**Kick-off: cylinder for the attachment coupler**

Our compact-loader customer needs a double-acting hydraulic cylinder that locks and unlocks the attachment coupler. We expect 2,000 a year, in batches beside our other sizes.

**Machine side (fixed)**
- Pin centres: 561 mm retracted, 711 mm extended. The linkage has no stops, so the cylinder must stop itself.
- Base pin 3/4 in, rod pin 7/8 in, parallel, each in a 32 mm gap. Clear radius is 30 mm round the base pin and 25 mm round the rod pin.
- The plates at the base pin stay 32 mm apart for 110 mm towards the rod. Beyond them is a channel 56 mm wide, measured along the pins.
- On the open side, at right angles to the pins, nothing may stand more than 60 mm from the cylinder's axis.
- Two hoses arrive from the base end, with 9/16-18 swivel nuts for 37 degree flares (SAE J514 size 6).
- Mineral oil at 207 bar, with 310 bar surges when the coupler is knocked. The circuit spares 6 l/min.

**Targets**
- At the pins, after 10% friction: push at least 19 kN, pull at least 12.5 kN.
- Full stroke out within 2 s.
- With the valve shut, creep under 2 mm in 10 minutes at full load.
- About 50 strokes a working day, in mud and grit, with oil from -20 to 80 °C.
- Mass up to 6 kg, so that one fitter can hold it while driving a pin.
- A dealer can change every seal with hand tools, without cutting anything.
- Factory cost up to €110.

**Our shop**
We are a turning and welding shop. There is €3,000 for tooling special to this product, which buys no dies or moulds, and we have no plating line.

---

**Bore and rod from force, flow and buckling**

The pin centres set the stroke: 711 - 561 = 150 mm. A 19 kN push after 10% friction needs 21.1 kN of oil force. At 20.7 MPa that is 1,020 mm², or a bore of at least 36 mm. The flow sets the upper limit: 6 l/min for 2 s is 200 cm³, which over 150 mm allows 1,333 mm², a 41 mm bore. I take 38.1 mm (1 1/2 in), with 1,140 mm² and 23.6 kN.

The rod is squeezed from both sides too. A 12.5 kN pull needs 671 mm² round it, so it can't exceed 24.4 mm. Against buckling I treat the whole 711 mm as a pinned column of the rod's section, which ignores the stiffer barrel. A surge pushes with 31 MPa x 1,140 mm² = 35.3 kN. On that cautious sum a 20 mm rod buckles at 31 kN and loses; 22 mm holds to 46 kN. With 22 mm the ring area is 760 mm² and the pull 15.7 kN.

**Filling a long pin distance**

The barrel can't enter the 32 mm gap, so the first 110 mm from the base pin must be a slim bar. I use a solid S355 tang, 30 mm thick and 32 mm wide, whose pin sits 127 mm from the cylinder's base. A tube would be lighter but needs a separate pin end. The tang weighs about 1 kg, which the 6 kg limit allows. More length goes into a solid base cap, 52 mm up to its seam. That is a heavy way to fill length, but it stays one turned piece.

For the barrel I choose drawn S355 tube, 48.3 mm outside. The cap could be screwed in, but that costs a second thread and a second static seal. I weld it, which serves the €110. A spigot centres the cap and backs a 90 degree V. Even if oil reaches the V's 40 mm root, a 310 bar surge puts 39 kN on 576 mm² of weld, or 68 MPa.

**An end that opens**

Seal changes need one end to come apart. A nut over the tube with a 4 mm wall would be 56.3 mm across, too wide for the channel. So the gland screws inside, on M42 x 1.5, with a 48.3 mm flange seated on the mouth. An M4 set screw stops it turning. The eye is already on the rod, so no closed socket can pass; the gland has six holes for a C-shaped wrench with five pins.

The gland is ductile iron, turned from continuously cast bar. Two nylon guide rings, 42 mm between centres, keep the rod 0.2 mm off the iron. Outside them sit a polyurethane U-cup and a wiper against the grit. An NBR O-ring with a PTFE back-up ring seals the gland in a 39 mm seat.

**Stops that leave the ports open**

I want no seal to cross a port hole under pressure. Measured from the cap's outer face, the piston covers 77 to 103 mm when closed and 227 to 253 mm when open. The 6 mm port holes sit at 75 and 257 mm. Closed, the rod's end lands on the floor of a pocket in the cap, and 5 mm of the base hole stays clear. Open, the piston meets the gland's 30 mm nose, 1 mm short of the rod port. The 39 mm seat reaches past that port, so the piston seal, 38.5 mm across when free, passes the hole untouched at assembly.

The C45 piston is 26 mm long. A polyurethane slide ring over an NBR O-ring seals both ways; I prefer it to iron rings, whose gaps leak, because of the creep target. Nylon wear rings sit either side. An M16 x 1.5 lock nut clamps the piston to the rod's shoulder. At 110 Nm it gives 110 / (0.2 x 0.016) = 34 kN, against 15.7 kN of pull, or 23.6 kN in a surge. The nylon insert's drag takes part of that torque, so the clamp left over must still be worked out.

**Hoses inside 60 mm**

A hose leaving squarely needs a bend of the order of 100 mm, so the ports must be elbows facing the base. Each is a 15 mm round stem welded to the barrel, with a flared nipple brazed into its side 38 mm from the cylinder's axis. The stem tops out at 52 mm. When the rod retracts, 6 l/min in drives 9 l/min out of the base port, which is 5.3 m/s through 6 mm.

**Made from bar and tube**

The tooling money rules out forged eyes and tangs, so every made piece comes from bar or tube. The rod is C45 bar bought chromed and polished to f7, since we can't plate; we turn only its ends. The eye is turned S355, 40 mm across.

Ready-honed tube would save a step, but I estimate that the port welds draw the bore in by 0.05 to 0.07 mm, and they scale it. The wear rings have only 0.05 mm of nominal play. So I buy the tube about 0.4 mm under size and hone it after welding. The hone works from the mouth towards a blind end, where a 38.5 mm run-out, 15 mm of it clear of the spigot, lets it pass the end of the piston's track.

Seals, guide and wear rings, lock nut, set screw and thread caps are bought.

**Order of assembly**

Braze the nipples and drill their joining passages. Weld the cap to the bare barrel before an elbow stands over the seam, then weld on the tang and both elbows. Let it cool, hone and flush. Preheat the rod's end and weld on the eye. Slide the dressed gland and piston onto the rod and torque the nut with locking compound. Push the piston in through a sleeve, tighten the greased gland to 200 Nm and set its screw. Proof test, paint and cap the ports.

**Check against the brief**

- Force: met, 21.2 kN push and 14.2 kN pull after 10% friction.
- Pin centres: met, 561 and 711 mm, with a metal stop at each end.
- Stroke time: 171 cm³ at 6 l/min is 1.7 s; pressure losses are to be tested.
- Pressure: hoop stress at 310 bar is 147 MPa in the 39 mm seat, the barrel's thinnest plain wall under oil, against a yield of 355. The port holes raise it locally to about 400 MPa, past yield, so surge life there and at the welds must be worked out before release, then tested.
- Room: met. Tang and eye are 30 mm thick in 32 mm gaps. The tang's corners swing at 26.4 mm of 30 and the eye at 20 mm of 25. The body is 49.9 mm of 56 over the ring weld, and the ports reach 52 mm of 60.
- Hoses: the ends are met, two 9/16-18 flares facing the base. They lie in line, so the rod port's hose must bend past the base elbow inside the channel, with 20 mm free beside its stem: to be laid out with the real hose, then tested.
- Mass: met, 5.2 kg.
- Seal changes: to be tested, since the lock nut's compound must give way to a hand spanner; if it won't, a weaker one must be used. The gland needs only a hex key and a pin wrench, and refitting takes a loading sleeve.
- Creep, cold and hot oil, grit, and wear of the plain pin holes at 50 strokes a day: to be tested.
- Cost: not costed. The €110, and the €3,000 for sleeve, wrench and weld fixtures, need quotes before the design is released. Welded joints, stock bar and bought chrome serve it; no dies are needed.

Some weak spots stay open. The O-ring between piston and rod has no back-up ring, so it relies on 90 Shore rubber and a close fit; if surges extrude it, the groove must be widened, and the recess deepened, for one on each side. The rod's shoulder carries 34 kN on 117 mm², about 290 MPa, and a surge push can add 29 kN, for up to 540 MPa; I will check that for bedding in before release. At 200 Nm the gland's preload is 24 kN if friction is high, and a rod-side surge of 25 kN, or the piston landing in a 35 kN surge, could unload the flange. The thread still holds, at about 40 MPa of shear, but keeping the flange seated takes about 300 Nm, for which the wrench holes must be checked. The nipple overhangs part of its port weld, which must be reached from both sides. A spanner on the hose nut swings only about 70 degrees by my estimate.

design.py (build123d, millimetres) builds the pieces and their assembly, and ends with product, the parts list, where each made piece names the folder of its shop programs. Its other words: bodies: what moves as one, the first standing still; joins: how the copies of a body hold; joints: a tree, each at 0 in the pose drawn; holds_by: the pair that keeps a setting, or hand, or load; flexible: thin and springy; stops: copies that meet at the end of a range; order: each copy with the way it comes from, and how far; show: about six seconds of the product at work; stands: false if it is held, hung or bolted down; mounted: what a wall, door or bench holds; comes_out: pulls right out; part_of: the larger machine; yearly: how many are made in a year; spec: the ratings, loads, sizes and flows of such a product.

FILE: design.py
"""Welded double-acting hydraulic cylinder: 38.1 bore, 22 rod, 150 stroke, 207 bar."""
from math import cos, hypot, pi, radians, sin, tan

from build123d import *


# Cylinder. Places along the axis (_AT) count from the outer face of the base cap.
BAR = 207  # working pressure
TUBE_D = 48.3
BORE = 38.1  # honed to H8 after welding
STROKE = 150
EXTENDED = 32  # how far the rod stands out from closed
TILT = 35
SEAM_AT = 52
MOUTH_AT = 320
PORTS_AT = (75, 257)
EYE_AT = 466
EDGE = 0.5  # broken edges
SLIP, PLAY = 0.05, 0.1  # of spigots and rings, and of pilots
PITCH = 1.5  # gland and rod threads
RELIEF_W, RELIEF_UNDER = 3, 2.3  # reliefs of these threads
LEAD_L, LEAD_ANGLE = 2, 15  # lead-ins that a seal passes
OIL_D = 6  # passages

# Welds. All bevels are 45 degrees; tang, ports and rod stand on a pilot in a flat socket.
ROOT_D = 40  # root of the ring weld's V; the first pass fuses it down to the cap's spigot
TANG_SOCKET_D, TANG_SOCKET_L = 22, 4
PORT_SOCKET_D, PORT_SOCKET_L = 10, 2
EYE_SOCKET_D, EYE_SOCKET_L = 10, 3
RING_BEAD_W, RING_BEAD_CROWN = 11, 0.8
PORT_BEAD_TOP, PORT_BEAD_BASE, PORT_BEAD_L, PORT_BEAD_W = 29, 20, 36, 26  # the fillet runs down to an oval inside the tube
EYE_BEAD_D, EYE_BEAD_BASE = 28, 14  # the fillet runs down to a circle inside the eye

# Tang
TANG_L, TANG_W, TANG_T = 148, 32, 30
TANG_HOLE = 19.5  # for a 3/4 in pin
TANG_END = 21  # hole centre to end

# Base cap
CAP_CHAMFER = 1.5
SPIGOT_L = 10
POCKET_D, POCKET_DEPTH = 29, 8  # clears the lock nut; the rod's end stops on its floor

# Barrel. Depths count from its mouth.
GLAND_THREAD, THREAD_L = 42, 15  # M42 x 1.5
BARREL_RELIEF_D = 42.3  # before and behind the thread
GLAND_BORE, GLAND_BORE_DEPTH = 39, 67  # seats the gland, and lets the piston seal pass the port hole untouched
RUNOUT_D = 38.5  # from the cap end to the closed piston: seats the spigot, and lets the hone run out
LOCK_D, LOCK_L, LOCK_KEY, LOCK_DEPTH = 4, 4, 2, 4.5  # ISO 4026 set screw on the gland's neck

# Elbow ports. Heights count from the cylinder's axis.
PORT_D = 15
PORT_TOP, PORT_ROUND = 52, 3.5
NIPPLE_HEIGHT = 38
SEAT_D, SEAT_FLOOR = 11, 2.5  # brazed seat, which bears the hose nut's 26 Nm; its floor lies past the body's axis
NIPPLE_L = 35
# SAE J514 size 6 male end: 9/16-18 UNF with a 37 degree flare
JIC_D, JIC_PITCH, JIC_L, JIC_BORE = 14.29, 25.4 / 18, 14.1, 7.5
JIC_NOSE_D, JIC_NOSE_L, JIC_TIP_D, JIC_ANGLE = 12.1, 5, 8.1, 37
DUST_D, DUST_L, DUST_WALL = 17, 26, 1.5  # shipping cap

# Gland. Depths count from its outer face.
FLANGE_T, FLANGE_CHAMFER = 6, 1
NECK_L = 7  # between flange and thread
NOSE_D, NOSE_L = 30, 18  # stops the piston, and keeps the pilot clear of the port's weld
ROD_BORE, GUIDE_DEPTHS = 22.4, (20, 62)  # the rod runs on two guide rings, clear of the iron
WIPER_D, WIPER_W, WIPER_LIP_D, WIPER_LAND = 30, 5, 27.5, 2  # ISO 6195 A housing
CUP_D, CUP_W, CUP_DEPTH = 28, 5, 12  # housing of a 22 x 28 U-cup
STATIC_D, STATIC_W, STATIC_DEPTH = 34.2, 5.4, 39  # groove for O-ring and back-up ring
SPANNER_HOLES, SPANNER_D, SPANNER_PCD, SPANNER_DEPTH = 6, 5.2, 39, 5  # for a C-shaped wrench with five 5 mm pins

# Piston
PISTON_D, PISTON_L = 37.6, 26
SLIDE_D, SLIDE_W = 30.6, 3.2  # groove of ISO 7425-1 section
WEAR_T, WEAR_W, WEAR_LAND = 1.6, 6.6, 2.4  # grooves for 1/4 x 1/16 in wear and guide rings
RECESS_L = 8  # bored H7 for the rod's full f7 diameter (0.02 to 0.06 of play); the O-ring never meets the thread
INNER_D, INNER_W, INNER_LAND = 25.2, 2.65, 2.5  # groove for that O-ring

# Rod and eye
ROD_D = 22
STUD_D, STUD_L, STUD_SEAT_L = 16, 41, 14  # piston seat, and an M16 x 1.5 thread that starts inside the piston
STUD_RELIEF_R = 2  # round relief between them
EYE_D, EYE_W, EYE_ROUND = 40, 30, 3
EYE_HOLE, EYE_CHAMFER = 22.6, 1  # for a 7/8 in pin

# Bought seals and nut
GLAND_ORING, ENERGISER, PISTON_ORING = (34, 3), (30, 2.5), (22, 2)  # bore and cord
SLIDE_T, SLIDE_PRESS = 1.75, 0.4  # slide ring, and how far its energiser swells it past the bore
BACKUP_T, CUP_H = 1.4, 4.5
SIDE_PLAY, LIP_PRESS = 0.2, 0.8  # of a ring in its groove, and of a lip on the diameter
SPLIT, SCARF = 1.5, 0.2  # gaps of wear, guide and back-up rings
CUP_LIP, WIPER_GAP = 1.5, 1  # on the diameter: the U-cup's lips, and play under the wiper's heel
NUT_AF, NUT_HEX_H, NUT_COLLAR_D, NUT_H = 24, 14.8, 22.6, 19.1  # ISO 10512

# Sizes that follow
BARREL_L = MOUTH_AT - SEAM_AT
FACE_AT = MOUTH_AT + FLANGE_T
CAP_L = SEAM_AT + SPIGOT_L
CLOSED_AT = CAP_L - POCKET_DEPTH + STUD_L + RECESS_L - PISTON_L
RUNOUT_L = CLOSED_AT - SEAM_AT
GLAND_L = FACE_AT - (CLOSED_AT + PISTON_L + STROKE)
PISTON_AT = CLOSED_AT + EXTENDED
SHOULDER_AT = PISTON_AT + PISTON_L - RECESS_L
ROD_L = EYE_AT - EYE_D / 2 - SHOULDER_AT
WEAR_D, GUIDE_D = BORE - 2 * WEAR_T, ROD_D + 2 * WEAR_T
WEAR_Z = (WEAR_LAND, PISTON_L - WEAR_LAND - WEAR_W)
LEAD_DROP = 2 * LEAD_L * tan(radians(LEAD_ANGLE))
BARREL_MINOR, NECK_D = GLAND_THREAD - PITCH, GLAND_THREAD - RELIEF_UNDER
SEAT_LEAD_L = LEAD_L * (BARREL_MINOR - GLAND_BORE) / LEAD_DROP
BORE_LEAD_L = LEAD_L * (GLAND_BORE - BORE) / LEAD_DROP
TANG_PILOT, PORT_PILOT, ROD_PILOT = (d - PLAY for d in (TANG_SOCKET_D, PORT_SOCKET_D, EYE_SOCKET_D))
TANG_DIAGONAL = hypot(TANG_W, TANG_T)
RING_BEVEL, TANG_BEVEL = (TUBE_D - ROOT_D) / 2, (TANG_DIAGONAL - TANG_PILOT) / 2
PORT_BEVEL, ROD_BEVEL = (PORT_D - PORT_PILOT) / 2, (ROD_D - ROD_PILOT) / 2
PORT_BASE = TUBE_D / 2 - PORT_SOCKET_L
FLARE_L = (JIC_NOSE_D - JIC_TIP_D) / 2 / tan(radians(JIC_ANGLE))
JIC_CHAMFER = (JIC_D - JIC_NOSE_D) / 2
CUT = Mode.SUBTRACT


def turned(*points, mode=Mode.ADD):
    """Revolves a half section of (diameter, z) points about the z axis."""
    with BuildSketch(Plane.XZ, mode=Mode.PRIVATE) as section:
        Polygon(*[(d / 2, z) for d, z in points], align=None)
    revolve(section.sketch, Axis.Z, mode=mode)


def ring(d0, d1, z, width, mode=Mode.ADD):
    turned((d0, z), (d1, z), (d1, z + width), (d0, z + width), mode=mode)


def disc(d, z, length, mode=Mode.ADD):
    ring(0, d, z, length, mode)


def rims(part, *circles):
    """The round edges of a part that have these (diameter, z)."""
    return [e for e in part.edges().filter_by(GeomType.CIRCLE) for d, z in circles
            if abs(2 * e.radius - d) < 0.01 and abs(e.arc_center.Z - z) < 0.01]


def tang_groove(mode):
    """The weld groove round the tang's pilot, deepest at the bar's corners."""
    rim = TANG_DIAGONAL + 2 * EDGE
    turned((TANG_PILOT, TANG_L), (rim, TANG_L), (rim, TANG_L - TANG_BEVEL - EDGE), mode=mode)


def port_stem(mode=Mode.ADD):
    turned((0, PORT_BASE), (PORT_PILOT, PORT_BASE), (PORT_PILOT, TUBE_D / 2), (PORT_D, TUBE_D / 2 + PORT_BEVEL),
           (PORT_D, PORT_TOP), (0, PORT_TOP), mode=mode)


def make_tang():
    with BuildPart() as tang:
        with BuildSketch():
            Rectangle(TANG_W, TANG_T)
        extrude(amount=TANG_L)
        with BuildSketch(Plane.XZ), Locations((0, TANG_END)):
            Circle(TANG_HOLE / 2)
        extrude(amount=TANG_T, both=True, mode=CUT)
        disc(TANG_PILOT, TANG_L, TANG_SOCKET_L)
        chamfer(rims(tang, (TANG_HOLE, TANG_END), (TANG_PILOT, TANG_L + TANG_SOCKET_L)), EDGE)
        tang_groove(CUT)
    return tang.part


def make_base_cap():
    spigot = RUNOUT_D - SLIP
    with BuildPart() as cap:
        disc(TUBE_D, 0, SEAM_AT)
        chamfer(rims(cap, (TUBE_D, SEAM_AT)), RING_BEVEL)
        disc(spigot, SEAM_AT, SPIGOT_L)
        disc(POCKET_D, CAP_L - POCKET_DEPTH, POCKET_DEPTH, CUT)
        disc(TANG_SOCKET_D, 0, TANG_SOCKET_L, CUT)
        chamfer(rims(cap, (TUBE_D, 0)), CAP_CHAMFER)
        chamfer(rims(cap, (spigot, CAP_L)), EDGE)
    return cap.part


def make_barrel():
    thread_end = BARREL_L - NECK_L - THREAD_L
    relief_end, seat_end = thread_end - RELIEF_W, BARREL_L - GLAND_BORE_DEPTH
    ports = [(0, z - SEAM_AT) for z in PORTS_AT]
    with BuildPart() as barrel:
        ring(BORE, TUBE_D, 0, BARREL_L)
        disc(RUNOUT_D, 0, RUNOUT_L, CUT)
        disc(BARREL_RELIEF_D, BARREL_L - NECK_L, NECK_L, CUT)
        disc(GLAND_THREAD, thread_end, THREAD_L, CUT)
        disc(BARREL_RELIEF_D, relief_end, RELIEF_W, CUT)
        turned((BORE, seat_end - BORE_LEAD_L), (GLAND_BORE, seat_end), (GLAND_BORE, relief_end - SEAT_LEAD_L),
               (BARREL_MINOR, relief_end), (BORE, relief_end), mode=CUT)
        chamfer(rims(barrel, (TUBE_D, 0)), RING_BEVEL)
        chamfer(rims(barrel, (RUNOUT_D, 0), (TUBE_D, BARREL_L), (BARREL_RELIEF_D, BARREL_L)), EDGE)
        with BuildSketch(Plane.YZ):
            with Locations(ports):
                Circle(OIL_D / 2)
            with Locations((0, BARREL_L - LOCK_DEPTH)):
                Circle(LOCK_D / 2)
        extrude(amount=-TUBE_D, mode=CUT)
        with BuildSketch(Plane.YZ.offset(-PORT_BASE)), Locations(ports):
            Circle(PORT_SOCKET_D / 2)
        extrude(amount=-TUBE_D, mode=CUT)
    return barrel.part


def make_port_body():
    """Stands along z on the barrel, whose axis is x; the nipple points to -x."""
    with BuildPart() as body:
        port_stem()
        fillet(rims(body, (PORT_D, PORT_TOP)), PORT_ROUND)
        disc(OIL_D, PORT_BASE, NIPPLE_HEIGHT - PORT_BASE, CUT)
        with BuildSketch(Plane.YZ.offset(SEAT_FLOOR)), Locations((0, NIPPLE_HEIGHT)):
            Circle(SEAT_D / 2)
        extrude(amount=-PORT_D, mode=CUT)
    return body.part


def make_port_nipple():
    thread, nose = NIPPLE_L - JIC_L, NIPPLE_L - JIC_NOSE_L
    with BuildPart() as nipple:
        disc(SEAT_D - SLIP, 0, thread)
        turned((0, thread), (JIC_D, thread), (JIC_D, nose - JIC_CHAMFER), (JIC_NOSE_D, nose),
               (JIC_NOSE_D, NIPPLE_L - FLARE_L), (JIC_TIP_D, NIPPLE_L), (0, NIPPLE_L))
        disc(OIL_D, 0, NIPPLE_L, CUT)
        disc(JIC_BORE, thread, JIC_L, CUT)
        # The body's passage runs on through the wall
        with BuildSketch(Plane.YZ), Locations((0, SEAT_FLOOR)):
            Circle(OIL_D / 2)
        extrude(amount=-SEAT_D, mode=CUT)
    return nipple.part


def make_gland():
    pilot, thread_end = GLAND_BORE - PLAY, -FLANGE_T - NECK_L - THREAD_L
    pilot_end = NOSE_L - GLAND_L
    with BuildPart() as gland:
        disc(TUBE_D, -FLANGE_T, FLANGE_T)
        disc(NECK_D, -FLANGE_T - NECK_L, NECK_L)
        disc(GLAND_THREAD, thread_end, THREAD_L)
        turned((0, pilot_end), (pilot - LEAD_DROP, pilot_end), (pilot, pilot_end + LEAD_L), (pilot, thread_end), (0, thread_end))
        disc(NOSE_D, -GLAND_L, NOSE_L)
        ring(STATIC_D, GLAND_BORE, -STATIC_DEPTH - STATIC_W, STATIC_W, CUT)
        disc(ROD_BORE, -GLAND_L, GLAND_L, CUT)
        for depth in GUIDE_DEPTHS:
            disc(GUIDE_D, -depth - WEAR_W, WEAR_W, CUT)
        disc(CUP_D, -CUP_DEPTH - CUP_W, CUP_W, CUT)
        disc(WIPER_D, -WIPER_LAND - WIPER_W, WIPER_W, CUT)
        disc(WIPER_LIP_D, -WIPER_LAND, WIPER_LAND, CUT)
        chamfer(rims(gland, (TUBE_D, 0), (GLAND_THREAD, thread_end)), FLANGE_CHAMFER)
        chamfer(rims(gland, (TUBE_D, -FLANGE_T), (NOSE_D, -GLAND_L), (ROD_BORE, -GLAND_L), (WIPER_LIP_D, 0)), EDGE)
        with PolarLocations(SPANNER_PCD / 2, SPANNER_HOLES):
            Hole(SPANNER_D / 2, SPANNER_DEPTH)
    return gland.part


def make_piston():
    with BuildPart() as piston:
        ring(STUD_D, PISTON_D, 0, PISTON_L)
        disc(ROD_D, PISTON_L - RECESS_L, RECESS_L, CUT)
        chamfer(rims(piston, (STUD_D, 0), (STUD_D, PISTON_L - RECESS_L), (ROD_D, PISTON_L), (PISTON_D, 0), (PISTON_D, PISTON_L)), EDGE)
        ring(SLIDE_D, PISTON_D, (PISTON_L - SLIDE_W) / 2, SLIDE_W, CUT)
        for z in WEAR_Z:
            ring(WEAR_D, PISTON_D, z, WEAR_W, CUT)
        disc(INNER_D, PISTON_L - INNER_LAND - INNER_W, INNER_W, CUT)
    return piston.part


def make_rod():
    """z = 0 is the piston's shoulder."""
    with BuildPart() as rod:
        turned((0, 0), (ROD_D - LEAD_DROP, 0), (ROD_D, LEAD_L), (ROD_D, ROD_L - ROD_BEVEL), (ROD_PILOT, ROD_L), (0, ROD_L))
        disc(ROD_PILOT, ROD_L, EYE_SOCKET_L)
        disc(STUD_D - SLIP, -STUD_SEAT_L, STUD_SEAT_L)
        disc(STUD_D, -STUD_L, STUD_L - STUD_SEAT_L)
        with Locations((0, 0, -STUD_SEAT_L)):
            Torus((STUD_D - RELIEF_UNDER) / 2 + STUD_RELIEF_R, STUD_RELIEF_R, mode=CUT)
        chamfer(rims(rod, (STUD_D, -STUD_L)), RELIEF_UNDER / 2)
        chamfer(rims(rod, (ROD_PILOT, ROD_L + EYE_SOCKET_L)), EDGE)
    return rod.part


def make_rod_eye():
    """The pin lies along z, and the rod comes from +x."""
    with BuildPart() as eye:
        ring(EYE_HOLE, EYE_D, -EYE_W / 2, EYE_W)
        fillet(rims(eye, (EYE_D, -EYE_W / 2), (EYE_D, EYE_W / 2)), EYE_ROUND)
        chamfer(rims(eye, (EYE_HOLE, -EYE_W / 2), (EYE_HOLE, EYE_W / 2)), EYE_CHAMFER)
        with BuildSketch(Plane.YZ.offset(EYE_D / 2 - EYE_SOCKET_L)):
            Circle(EYE_SOCKET_D / 2)
        extrude(amount=EYE_D, mode=CUT)
    return eye.part


def make_ring_weld():
    """z = 0 is the seam."""
    r, toe = TUBE_D / 2, RING_BEAD_W / 2
    with BuildPart() as weld:
        with BuildSketch(Plane.XZ):
            with BuildLine():
                Polyline((r, -toe), (r, -RING_BEVEL), (ROOT_D / 2, 0), (r, RING_BEVEL), (r, toe))
                ThreePointArc((r, toe), (r + RING_BEAD_CROWN, 0), (r, -toe))
            make_face()
        revolve(axis=Axis.Z)
    return weld.part


def make_tang_weld():
    """Fills the tang's groove flush."""
    with BuildPart() as weld:
        with BuildSketch():
            Rectangle(TANG_W, TANG_T)
        extrude(amount=TANG_L)
        tang_groove(Mode.INTERSECT)
    return weld.part


def make_port_weld():
    with BuildPart() as weld:
        with BuildSketch(Plane.XY.offset(PORT_BEAD_BASE)):
            Ellipse(PORT_BEAD_L / 2, PORT_BEAD_W / 2)
        with BuildSketch(Plane.XY.offset(PORT_BEAD_TOP)):
            Circle(PORT_D / 2 + PLAY)
        loft()
        Cylinder(TUBE_D / 2, 2 * PORT_BEAD_L, rotation=(0, 90, 0), mode=CUT)
        port_stem(CUT)
    return weld.part


def make_eye_weld():
    """z = 0 is the eye's centre."""
    with BuildPart() as weld:
        turned((ROD_PILOT, -EYE_BEAD_BASE), (ROD_PILOT, -EYE_D / 2), (ROD_D, -EYE_D / 2 - ROD_BEVEL), (EYE_BEAD_D, -EYE_BEAD_BASE))
        Cylinder(EYE_D / 2, EYE_W, rotation=(90, 0, 0), mode=CUT)
    return weld.part


def make_shipping_cap():
    with BuildPart() as cap:
        disc(DUST_D, DUST_WALL - DUST_L, DUST_L)
        fillet(rims(cap, (DUST_D, DUST_WALL)), EDGE)
        disc(JIC_D, -DUST_L, DUST_L, CUT)
    return cap.part


def make_wiper():
    """The lip leans outward, toward +z."""
    top, heel, neck = WIPER_W - SIDE_PLAY, ROD_D + WIPER_GAP, WIPER_LIP_D - 2 * EDGE
    with BuildPart() as wiper:
        turned((heel, 0), (WIPER_D + SIDE_PLAY, 0), (WIPER_D + SIDE_PLAY, top), (neck, top), (heel, top + WIPER_LAND),
               (ROD_D - LIP_PRESS, top + WIPER_LAND), (heel, top))
    return wiper.part


def make_rod_seal():
    """U-cup with its heel on z = 0; the lips face the oil, toward -z."""
    middle = (ROD_D + CUP_D) / 2
    with BuildPart() as seal:
        turned((ROD_D, 0), (CUP_D, 0), (CUP_D + LIP_PRESS, -CUP_H), (CUP_D - CUP_LIP, -CUP_H), (middle, -CUP_H / 2),
               (ROD_D + CUP_LIP, -CUP_H), (ROD_D - LIP_PRESS, -CUP_H))
    return seal.part


def make_piston_seal():
    with BuildPart() as seal:
        ring(BORE + SLIDE_PRESS - 2 * SLIDE_T, BORE + SLIDE_PRESS, (SIDE_PLAY - SLIDE_W) / 2, SLIDE_W - SIDE_PLAY)
    return seal.part


def make_band(bore, outside):
    """A split wear or guide ring."""
    with BuildPart() as band:
        ring(bore, outside, SIDE_PLAY / 2, WEAR_W - SIDE_PLAY)
        Box(outside, SPLIT, WEAR_W, align=(Align.MIN, Align.CENTER, Align.MIN), mode=CUT)
    return band.part


def make_backup_ring():
    with BuildPart() as backup:
        ring(STATIC_D, GLAND_BORE, -BACKUP_T, BACKUP_T)
        Box(GLAND_BORE, SCARF, BACKUP_T, align=(Align.MIN, Align.CENTER, Align.MAX), mode=CUT)
    return backup.part


def make_o_ring(bore, cord):
    with BuildPart() as o_ring:
        Torus((bore + cord) / 2, cord / 2)
    return o_ring.part


def make_lock_nut():
    with BuildPart() as nut:
        with BuildSketch():
            RegularPolygon(NUT_AF / 2, 6, major_radius=False)
        extrude(amount=NUT_HEX_H)
        disc(NUT_COLLAR_D, NUT_HEX_H, NUT_H - NUT_HEX_H)
        disc(STUD_D, 0, NUT_H, CUT)
    return nut.part


def make_set_screw():
    with BuildPart() as screw:
        disc(LOCK_D, -LOCK_L, LOCK_L)
        chamfer(rims(screw, (LOCK_D, -LOCK_L)), EDGE)
        with BuildSketch():
            RegularPolygon(LOCK_KEY / 2, 6, major_radius=False)
        extrude(amount=-LOCK_KEY, mode=CUT)
    return screw.part


OUT = Vector(sin(radians(TILT)), 0, cos(radians(TILT)))
SIDE = Vector(-OUT.Z, 0, OUT.X)
POSE = Pos(0, 0, TANG_L * OUT.Z + TANG_W / 2 * OUT.X) * Rot(0, TILT, 0)


def at(z):
    """The place on the axis at z."""
    return POSE * Pos(0, 0, z)


PORTS = [at(z) * Rot(0, -90, 0) for z in PORTS_AT]
NIPPLES = [port * Pos(SEAT_FLOOR, 0, NIPPLE_HEIGHT) * Rot(0, -90, 0) for port in PORTS]
TIPS = [nipple * Pos(0, 0, NIPPLE_L) for nipple in NIPPLES]

if __name__ == "__main__":
    assembly = Compound(children=[
        at(SEAM_AT) * make_barrel(),  # Barrel-1
        at(0) * make_base_cap(),  # Base cap-1
        at(-TANG_L) * make_tang(),  # Tang-1
        *[place * make_port_body() for place in PORTS],  # Port body
        *[place * make_port_nipple() for place in NIPPLES],  # Port nipple
        *[place * make_shipping_cap() for place in TIPS],  # Shipping cap
        at(FACE_AT) * make_gland(),  # Gland-1
        at(FACE_AT - WIPER_LAND - WIPER_W) * make_wiper(),  # Wiper-1
        at(FACE_AT - CUP_DEPTH) * make_rod_seal(),  # Rod seal-1
        *[at(FACE_AT - depth - WEAR_W) * make_band(ROD_D + SLIP, GUIDE_D) for depth in GUIDE_DEPTHS],  # Guide ring
        at(FACE_AT - STATIC_DEPTH) * make_backup_ring(),  # Back-up ring-1
        at(FACE_AT - STATIC_DEPTH - (STATIC_W + BACKUP_T) / 2) * make_o_ring(*GLAND_ORING),  # Gland O-ring-1
        at(MOUTH_AT - LOCK_DEPTH) * Rot(0, -90, 0) * Pos(0, 0, NECK_D / 2 + LOCK_L) * make_set_screw(),  # Set screw-1
        at(SHOULDER_AT) * make_rod(),  # Rod-1
        at(EYE_AT) * Rot(0, 90, 0) * Rot(90, 0, 0) * make_rod_eye(),  # Rod eye-1
        at(PISTON_AT) * make_piston(),  # Piston-1
        at(PISTON_AT + PISTON_L / 2) * make_piston_seal(),  # Piston seal-1
        at(PISTON_AT + PISTON_L / 2) * make_o_ring(*ENERGISER),  # Energiser-1
        at(PISTON_AT + PISTON_L - INNER_LAND - INNER_W / 2) * make_o_ring(*PISTON_ORING),  # Piston O-ring-1
        *[at(PISTON_AT + z) * make_band(WEAR_D, BORE - SLIP) for z in WEAR_Z],  # Wear ring
        at(PISTON_AT) * Rot(180, 0, 0) * make_lock_nut(),  # Lock nut-1
        at(SEAM_AT) * make_ring_weld(),  # Ring weld-1
        at(-TANG_L) * make_tang_weld(),  # Tang weld-1
        *[place * make_port_weld() for place in PORTS],  # Port weld
        at(EYE_AT) * make_eye_weld(),  # Eye weld-1
    ])

PUSH = BAR / 10 * pi / 4 * BORE**2
PULL = PUSH * (1 - (ROD_D / BORE) ** 2)
UNSCREWED = 18 * 360  # a cap's thread lets go after 14 turns, and the rest is lifting it off
ENDS = ("base", "rod")
CHAMBERS = (at(PORTS_AT[0]).position, at(PORTS_AT[1]).position + SIDE * (NOSE_D + GLAND_BORE) / 4)
S355 = "structural steel S355"
# Each MIG weld runs all round, and its bead joins these two copies
WELDS = {"Ring weld-1": ("Base cap-1", "Barrel-1"), "Tang weld-1": ("Tang-1", "Base cap-1"), "Eye weld-1": ("Rod eye-1", "Rod-1"),
         "Port weld-1": ("Port body-1", "Barrel-1"), "Port weld-2": ("Port body-2", "Barrel-1")}


def thread(male, d, pitch, z0, z1):
    return [{"male": male, "d": d, "pitch": pitch, "from": [0, 0, z0], "to": [0, 0, z1]}]


def put(name, way, travel):
    return {"put": [name], "from": way, "travel": travel}


def lay(bead):
    return {"put": [bead], "in_place": "poured"}  # laid molten from the torch


product = {
    "name": "Welded hydraulic cylinder",
    "yearly": 2000,
    "part_of": "compact loader",
    "stands": False,
    "mounted": ["Tang-1"],  # tang and eye both pivot on the machine's pins
    "pieces": {
        "Barrel": {"folder": "barrel", "material": S355, "finish": "black paint", "inside": "steel",
                   "threads": thread(False, GLAND_THREAD, PITCH, BARREL_L - NECK_L, BARREL_L - NECK_L - THREAD_L)},
        "Base cap": {"folder": "base_cap", "material": S355, "finish": "black paint"},
        "Tang": {"folder": "tang", "material": S355, "finish": "black paint"},
        "Port body": {"folder": "port_body", "material": S355, "finish": "black paint"},
        "Port nipple": {"folder": "port_nipple", "material": S355, "finish": "black paint",
                        "threads": thread(True, JIC_D, JIC_PITCH, NIPPLE_L - JIC_NOSE_L, NIPPLE_L - JIC_L)},
        "Gland": {"folder": "gland", "material": "ductile iron", "finish": "black paint",
                  "threads": thread(True, GLAND_THREAD, PITCH, -FLANGE_T - NECK_L - THREAD_L, -FLANGE_T - NECK_L)},
        "Piston": {"folder": "piston", "material": "steel C45", "finish": "steel"},
        "Rod": {"folder": "rod", "material": "steel C45", "finish": "chrome",
                "threads": thread(True, STUD_D, PITCH, -STUD_L, -STUD_SEAT_L - STUD_RELIEF_R)},
        "Rod eye": {"folder": "rod_eye", "material": S355, "finish": "black paint"},
        # Weld metal: no piece that is handled, but the bead that the filler wire leaves
        **{f"{name} weld": {"bought": f"ER70S-6 MIG wire for the {name.lower()} weld", "material": S355, "finish": "black paint"}
           for name in ("Ring", "Tang", "Port", "Eye")},
        "Lock nut": {"bought": "nylon-insert nut M16 x 1.5, ISO 10512 class 8", "material": "steel C45", "finish": "zinc steel",
                     "threads": thread(False, STUD_D, PITCH, 0, NUT_HEX_H)},
        "Set screw": {"bought": "ISO4026 M4x4", "finish": "black paint"},
        "Wiper": {"bought": "polyurethane rod wiper 22 x 30 x 5/7", "material": "TPU", "finish": "black rubber"},
        "Rod seal": {"bought": "polyurethane U-cup rod seal 22 x 28 x 4.5", "material": "TPU", "finish": "blue rubber"},
        "Piston seal": {"bought": "polyurethane piston slide ring 38.1 x 30.6 x 3.2", "material": "TPU", "finish": "orange rubber"},
        "Energiser": {"bought": "ORING 30x2.5", "material": "rubber NBR"},
        "Piston O-ring": {"bought": "ORING 22x2", "material": "rubber NBR 90 Shore A"},
        "Gland O-ring": {"bought": "ORING 34x3", "material": "rubber NBR"},
        "Back-up ring": {"bought": "split PTFE back-up ring 34.2 x 39 x 1.4", "material": "PTFE", "finish": "white plastic", "flexible": True},
        "Wear ring": {"bought": "split wear ring 38.1 x 34.9 x 6.4", "material": "PA6-GF30", "finish": "dark grey plastic", "flexible": True},
        "Guide ring": {"bought": "split rod guide ring 22 x 25.2 x 6.4", "material": "PA6-GF30", "finish": "dark grey plastic", "flexible": True},
        "Shipping cap": {"bought": "threaded plastic cap for 9/16-18 flare ends", "material": "LDPE", "finish": "black plastic",
                         "threads": thread(False, JIC_D, JIC_PITCH, DUST_WALL - DUST_L, -JIC_NOSE_L)},
    },
    "bodies": {
        "barrel": ["Barrel-1"],
        "rod": ["Rod-1", "Rod eye-1", "Eye weld-1", "Piston-1", "Piston seal-1", "Energiser-1", "Piston O-ring-1",
                "Wear ring-1", "Wear ring-2", "Lock nut-1"],
        "base port cap": ["Shipping cap-1"],
        "rod port cap": ["Shipping cap-2"],
    },
    "joins": [
        # Copper furnace braze
        ["Port nipple-1", "Port body-1", "braze"], ["Port nipple-2", "Port body-2", "braze"],
        *[[*pair, "weld"] for pair in WELDS.values()],
        *[[bead, copy, "weld"] for bead, pair in WELDS.items() for copy in pair],
        ["Lock nut-1", "Rod-1", "glue"],
    ],
    "joints": [
        # The rod slides, and can be turned to line its eye up with the pin. The seals' grip holds it unloaded;
        # under load it is held by the oil that the machine's valve traps
        {"name": "stroke", "type": "turn-slide", "on": "barrel", "moves": "rod", "at": at(FACE_AT).position, "axis": OUT,
         "range": [-EXTENDED, STROKE - EXTENDED], "holds_by": ["Piston seal-1", "Barrel-1"]},
        *[{"name": f"uncap {end} port", "type": "screw", "pitch": JIC_PITCH, "on": "barrel", "moves": f"{end} port cap", "at": tip.position,
           "axis": -OUT, "range": [0, UNSCREWED], "comes_out": True} for end, tip in zip(ENDS, TIPS)],
    ],
    "stops": [
        {"joint": "stroke.slide", "at": -EXTENDED, "between": ["Rod-1", "Base cap-1"]},
        {"joint": "stroke.slide", "at": STROKE - EXTENDED, "between": ["Piston-1", "Gland-1"]},
    ],
    "order": [
        *[{"group": f"elbow {n}", "steps": [{"put": [f"Port body-{n}"]}, put(f"Port nipple-{n}", -OUT, 15)]} for n in (1, 2)],
        {"put": ["Barrel-1"]},
        # The ring weld is run on the bare tube, before an elbow stands over it.
        put("Base cap-1", -OUT, 40), lay("Ring weld-1"),
        put("Tang-1", -OUT, 20), lay("Tang weld-1"),
        put("@elbow 1", SIDE, 20), lay("Port weld-1"),
        put("@elbow 2", SIDE, 20), lay("Port weld-2"),
        # Once all welds are cold, the bore is honed to size from the mouth, the gland's seat brushed clean, and both flushed
        # Inner seals are folded into their grooves, outer ones stretched or sprung open
        {"group": "gland", "steps": [
            {"put": ["Gland-1"]}, put("Guide ring-1", OUT, 35), put("Guide ring-2", -OUT, 20), put("Rod seal-1", OUT, 25),
            put("Wiper-1", OUT, 15), put("Back-up ring-1", -OUT, 45), put("Gland O-ring-1", -OUT, 40)]},
        {"group": "piston", "steps": [
            {"put": ["Piston-1"]}, put("Piston O-ring-1", OUT, 20), put("Energiser-1", OUT, 20), put("Piston seal-1", OUT, 20),
            put("Wear ring-1", -OUT, 15), put("Wear ring-2", OUT, 15)]},
        {"group": "rod", "steps": [
            {"put": ["Rod-1"]}, put("Rod eye-1", OUT, 15), lay("Eye weld-1"),
            put("@gland", -OUT, 250), put("@piston", -OUT, 55), put("Lock nut-1", -OUT, 30)]},
        # Through a sleeve over the barrel's thread; the greased gland is screwed in for the last 15 mm, to 200 Nm
        put("@rod", OUT, 240),
        put("Set screw-1", SIDE, 10),  # grips the gland's neck, and stands in the way of its thread
        {"put": ["Shipping cap-1", "Shipping cap-2"], "from": -OUT, "travel": 25},
    ],
    "show": [
        {"move": {"uncap base port": UNSCREWED, "uncap rod port": UNSCREWED}, "seconds": 0.8},
        {"move": {"stroke.slide": STROKE - EXTENDED}, "seconds": 2},
        {"move": {"stroke.slide": -EXTENDED}, "seconds": 1.8},
        {"move": {"stroke.slide": 0}, "seconds": 0.7},
        {"move": {"uncap base port": 0, "uncap rod port": 0}, "seconds": 0.8},
    ],
    "spec": {
        "grams": 5200,
        "mates": [["Port nipple-1", "9/16-18"], ["Port nipple-2", "9/16-18"]],
        # Each port feeds its own side of the piston
        "flows": [{"of": "oil", "bar": BAR, "bore": 4, "in": (tip * Pos(0, 0, -JIC_NOSE_L)).position,
                   "out": chamber, "open": {f"uncap {end} port": UNSCREWED}} for end, tip, chamber in zip(ENDS, TIPS, CHAMBERS)],
        "work": [{"drive": "stroke.slide", "by": "fluid", "out": "stroke.slide", "travel": STROKE, "newtons": 21000, "rated": PUSH}],
        "loads": [{"in": "Barrel-1", "bar": BAR},
                  {"on": "Rod eye-1", "newtons": PUSH, "way": -OUT, "at": at(EYE_AT).position},
                  {"on": "Rod eye-1", "newtons": PULL, "way": OUT, "at": at(EYE_AT).position}],
    },
}
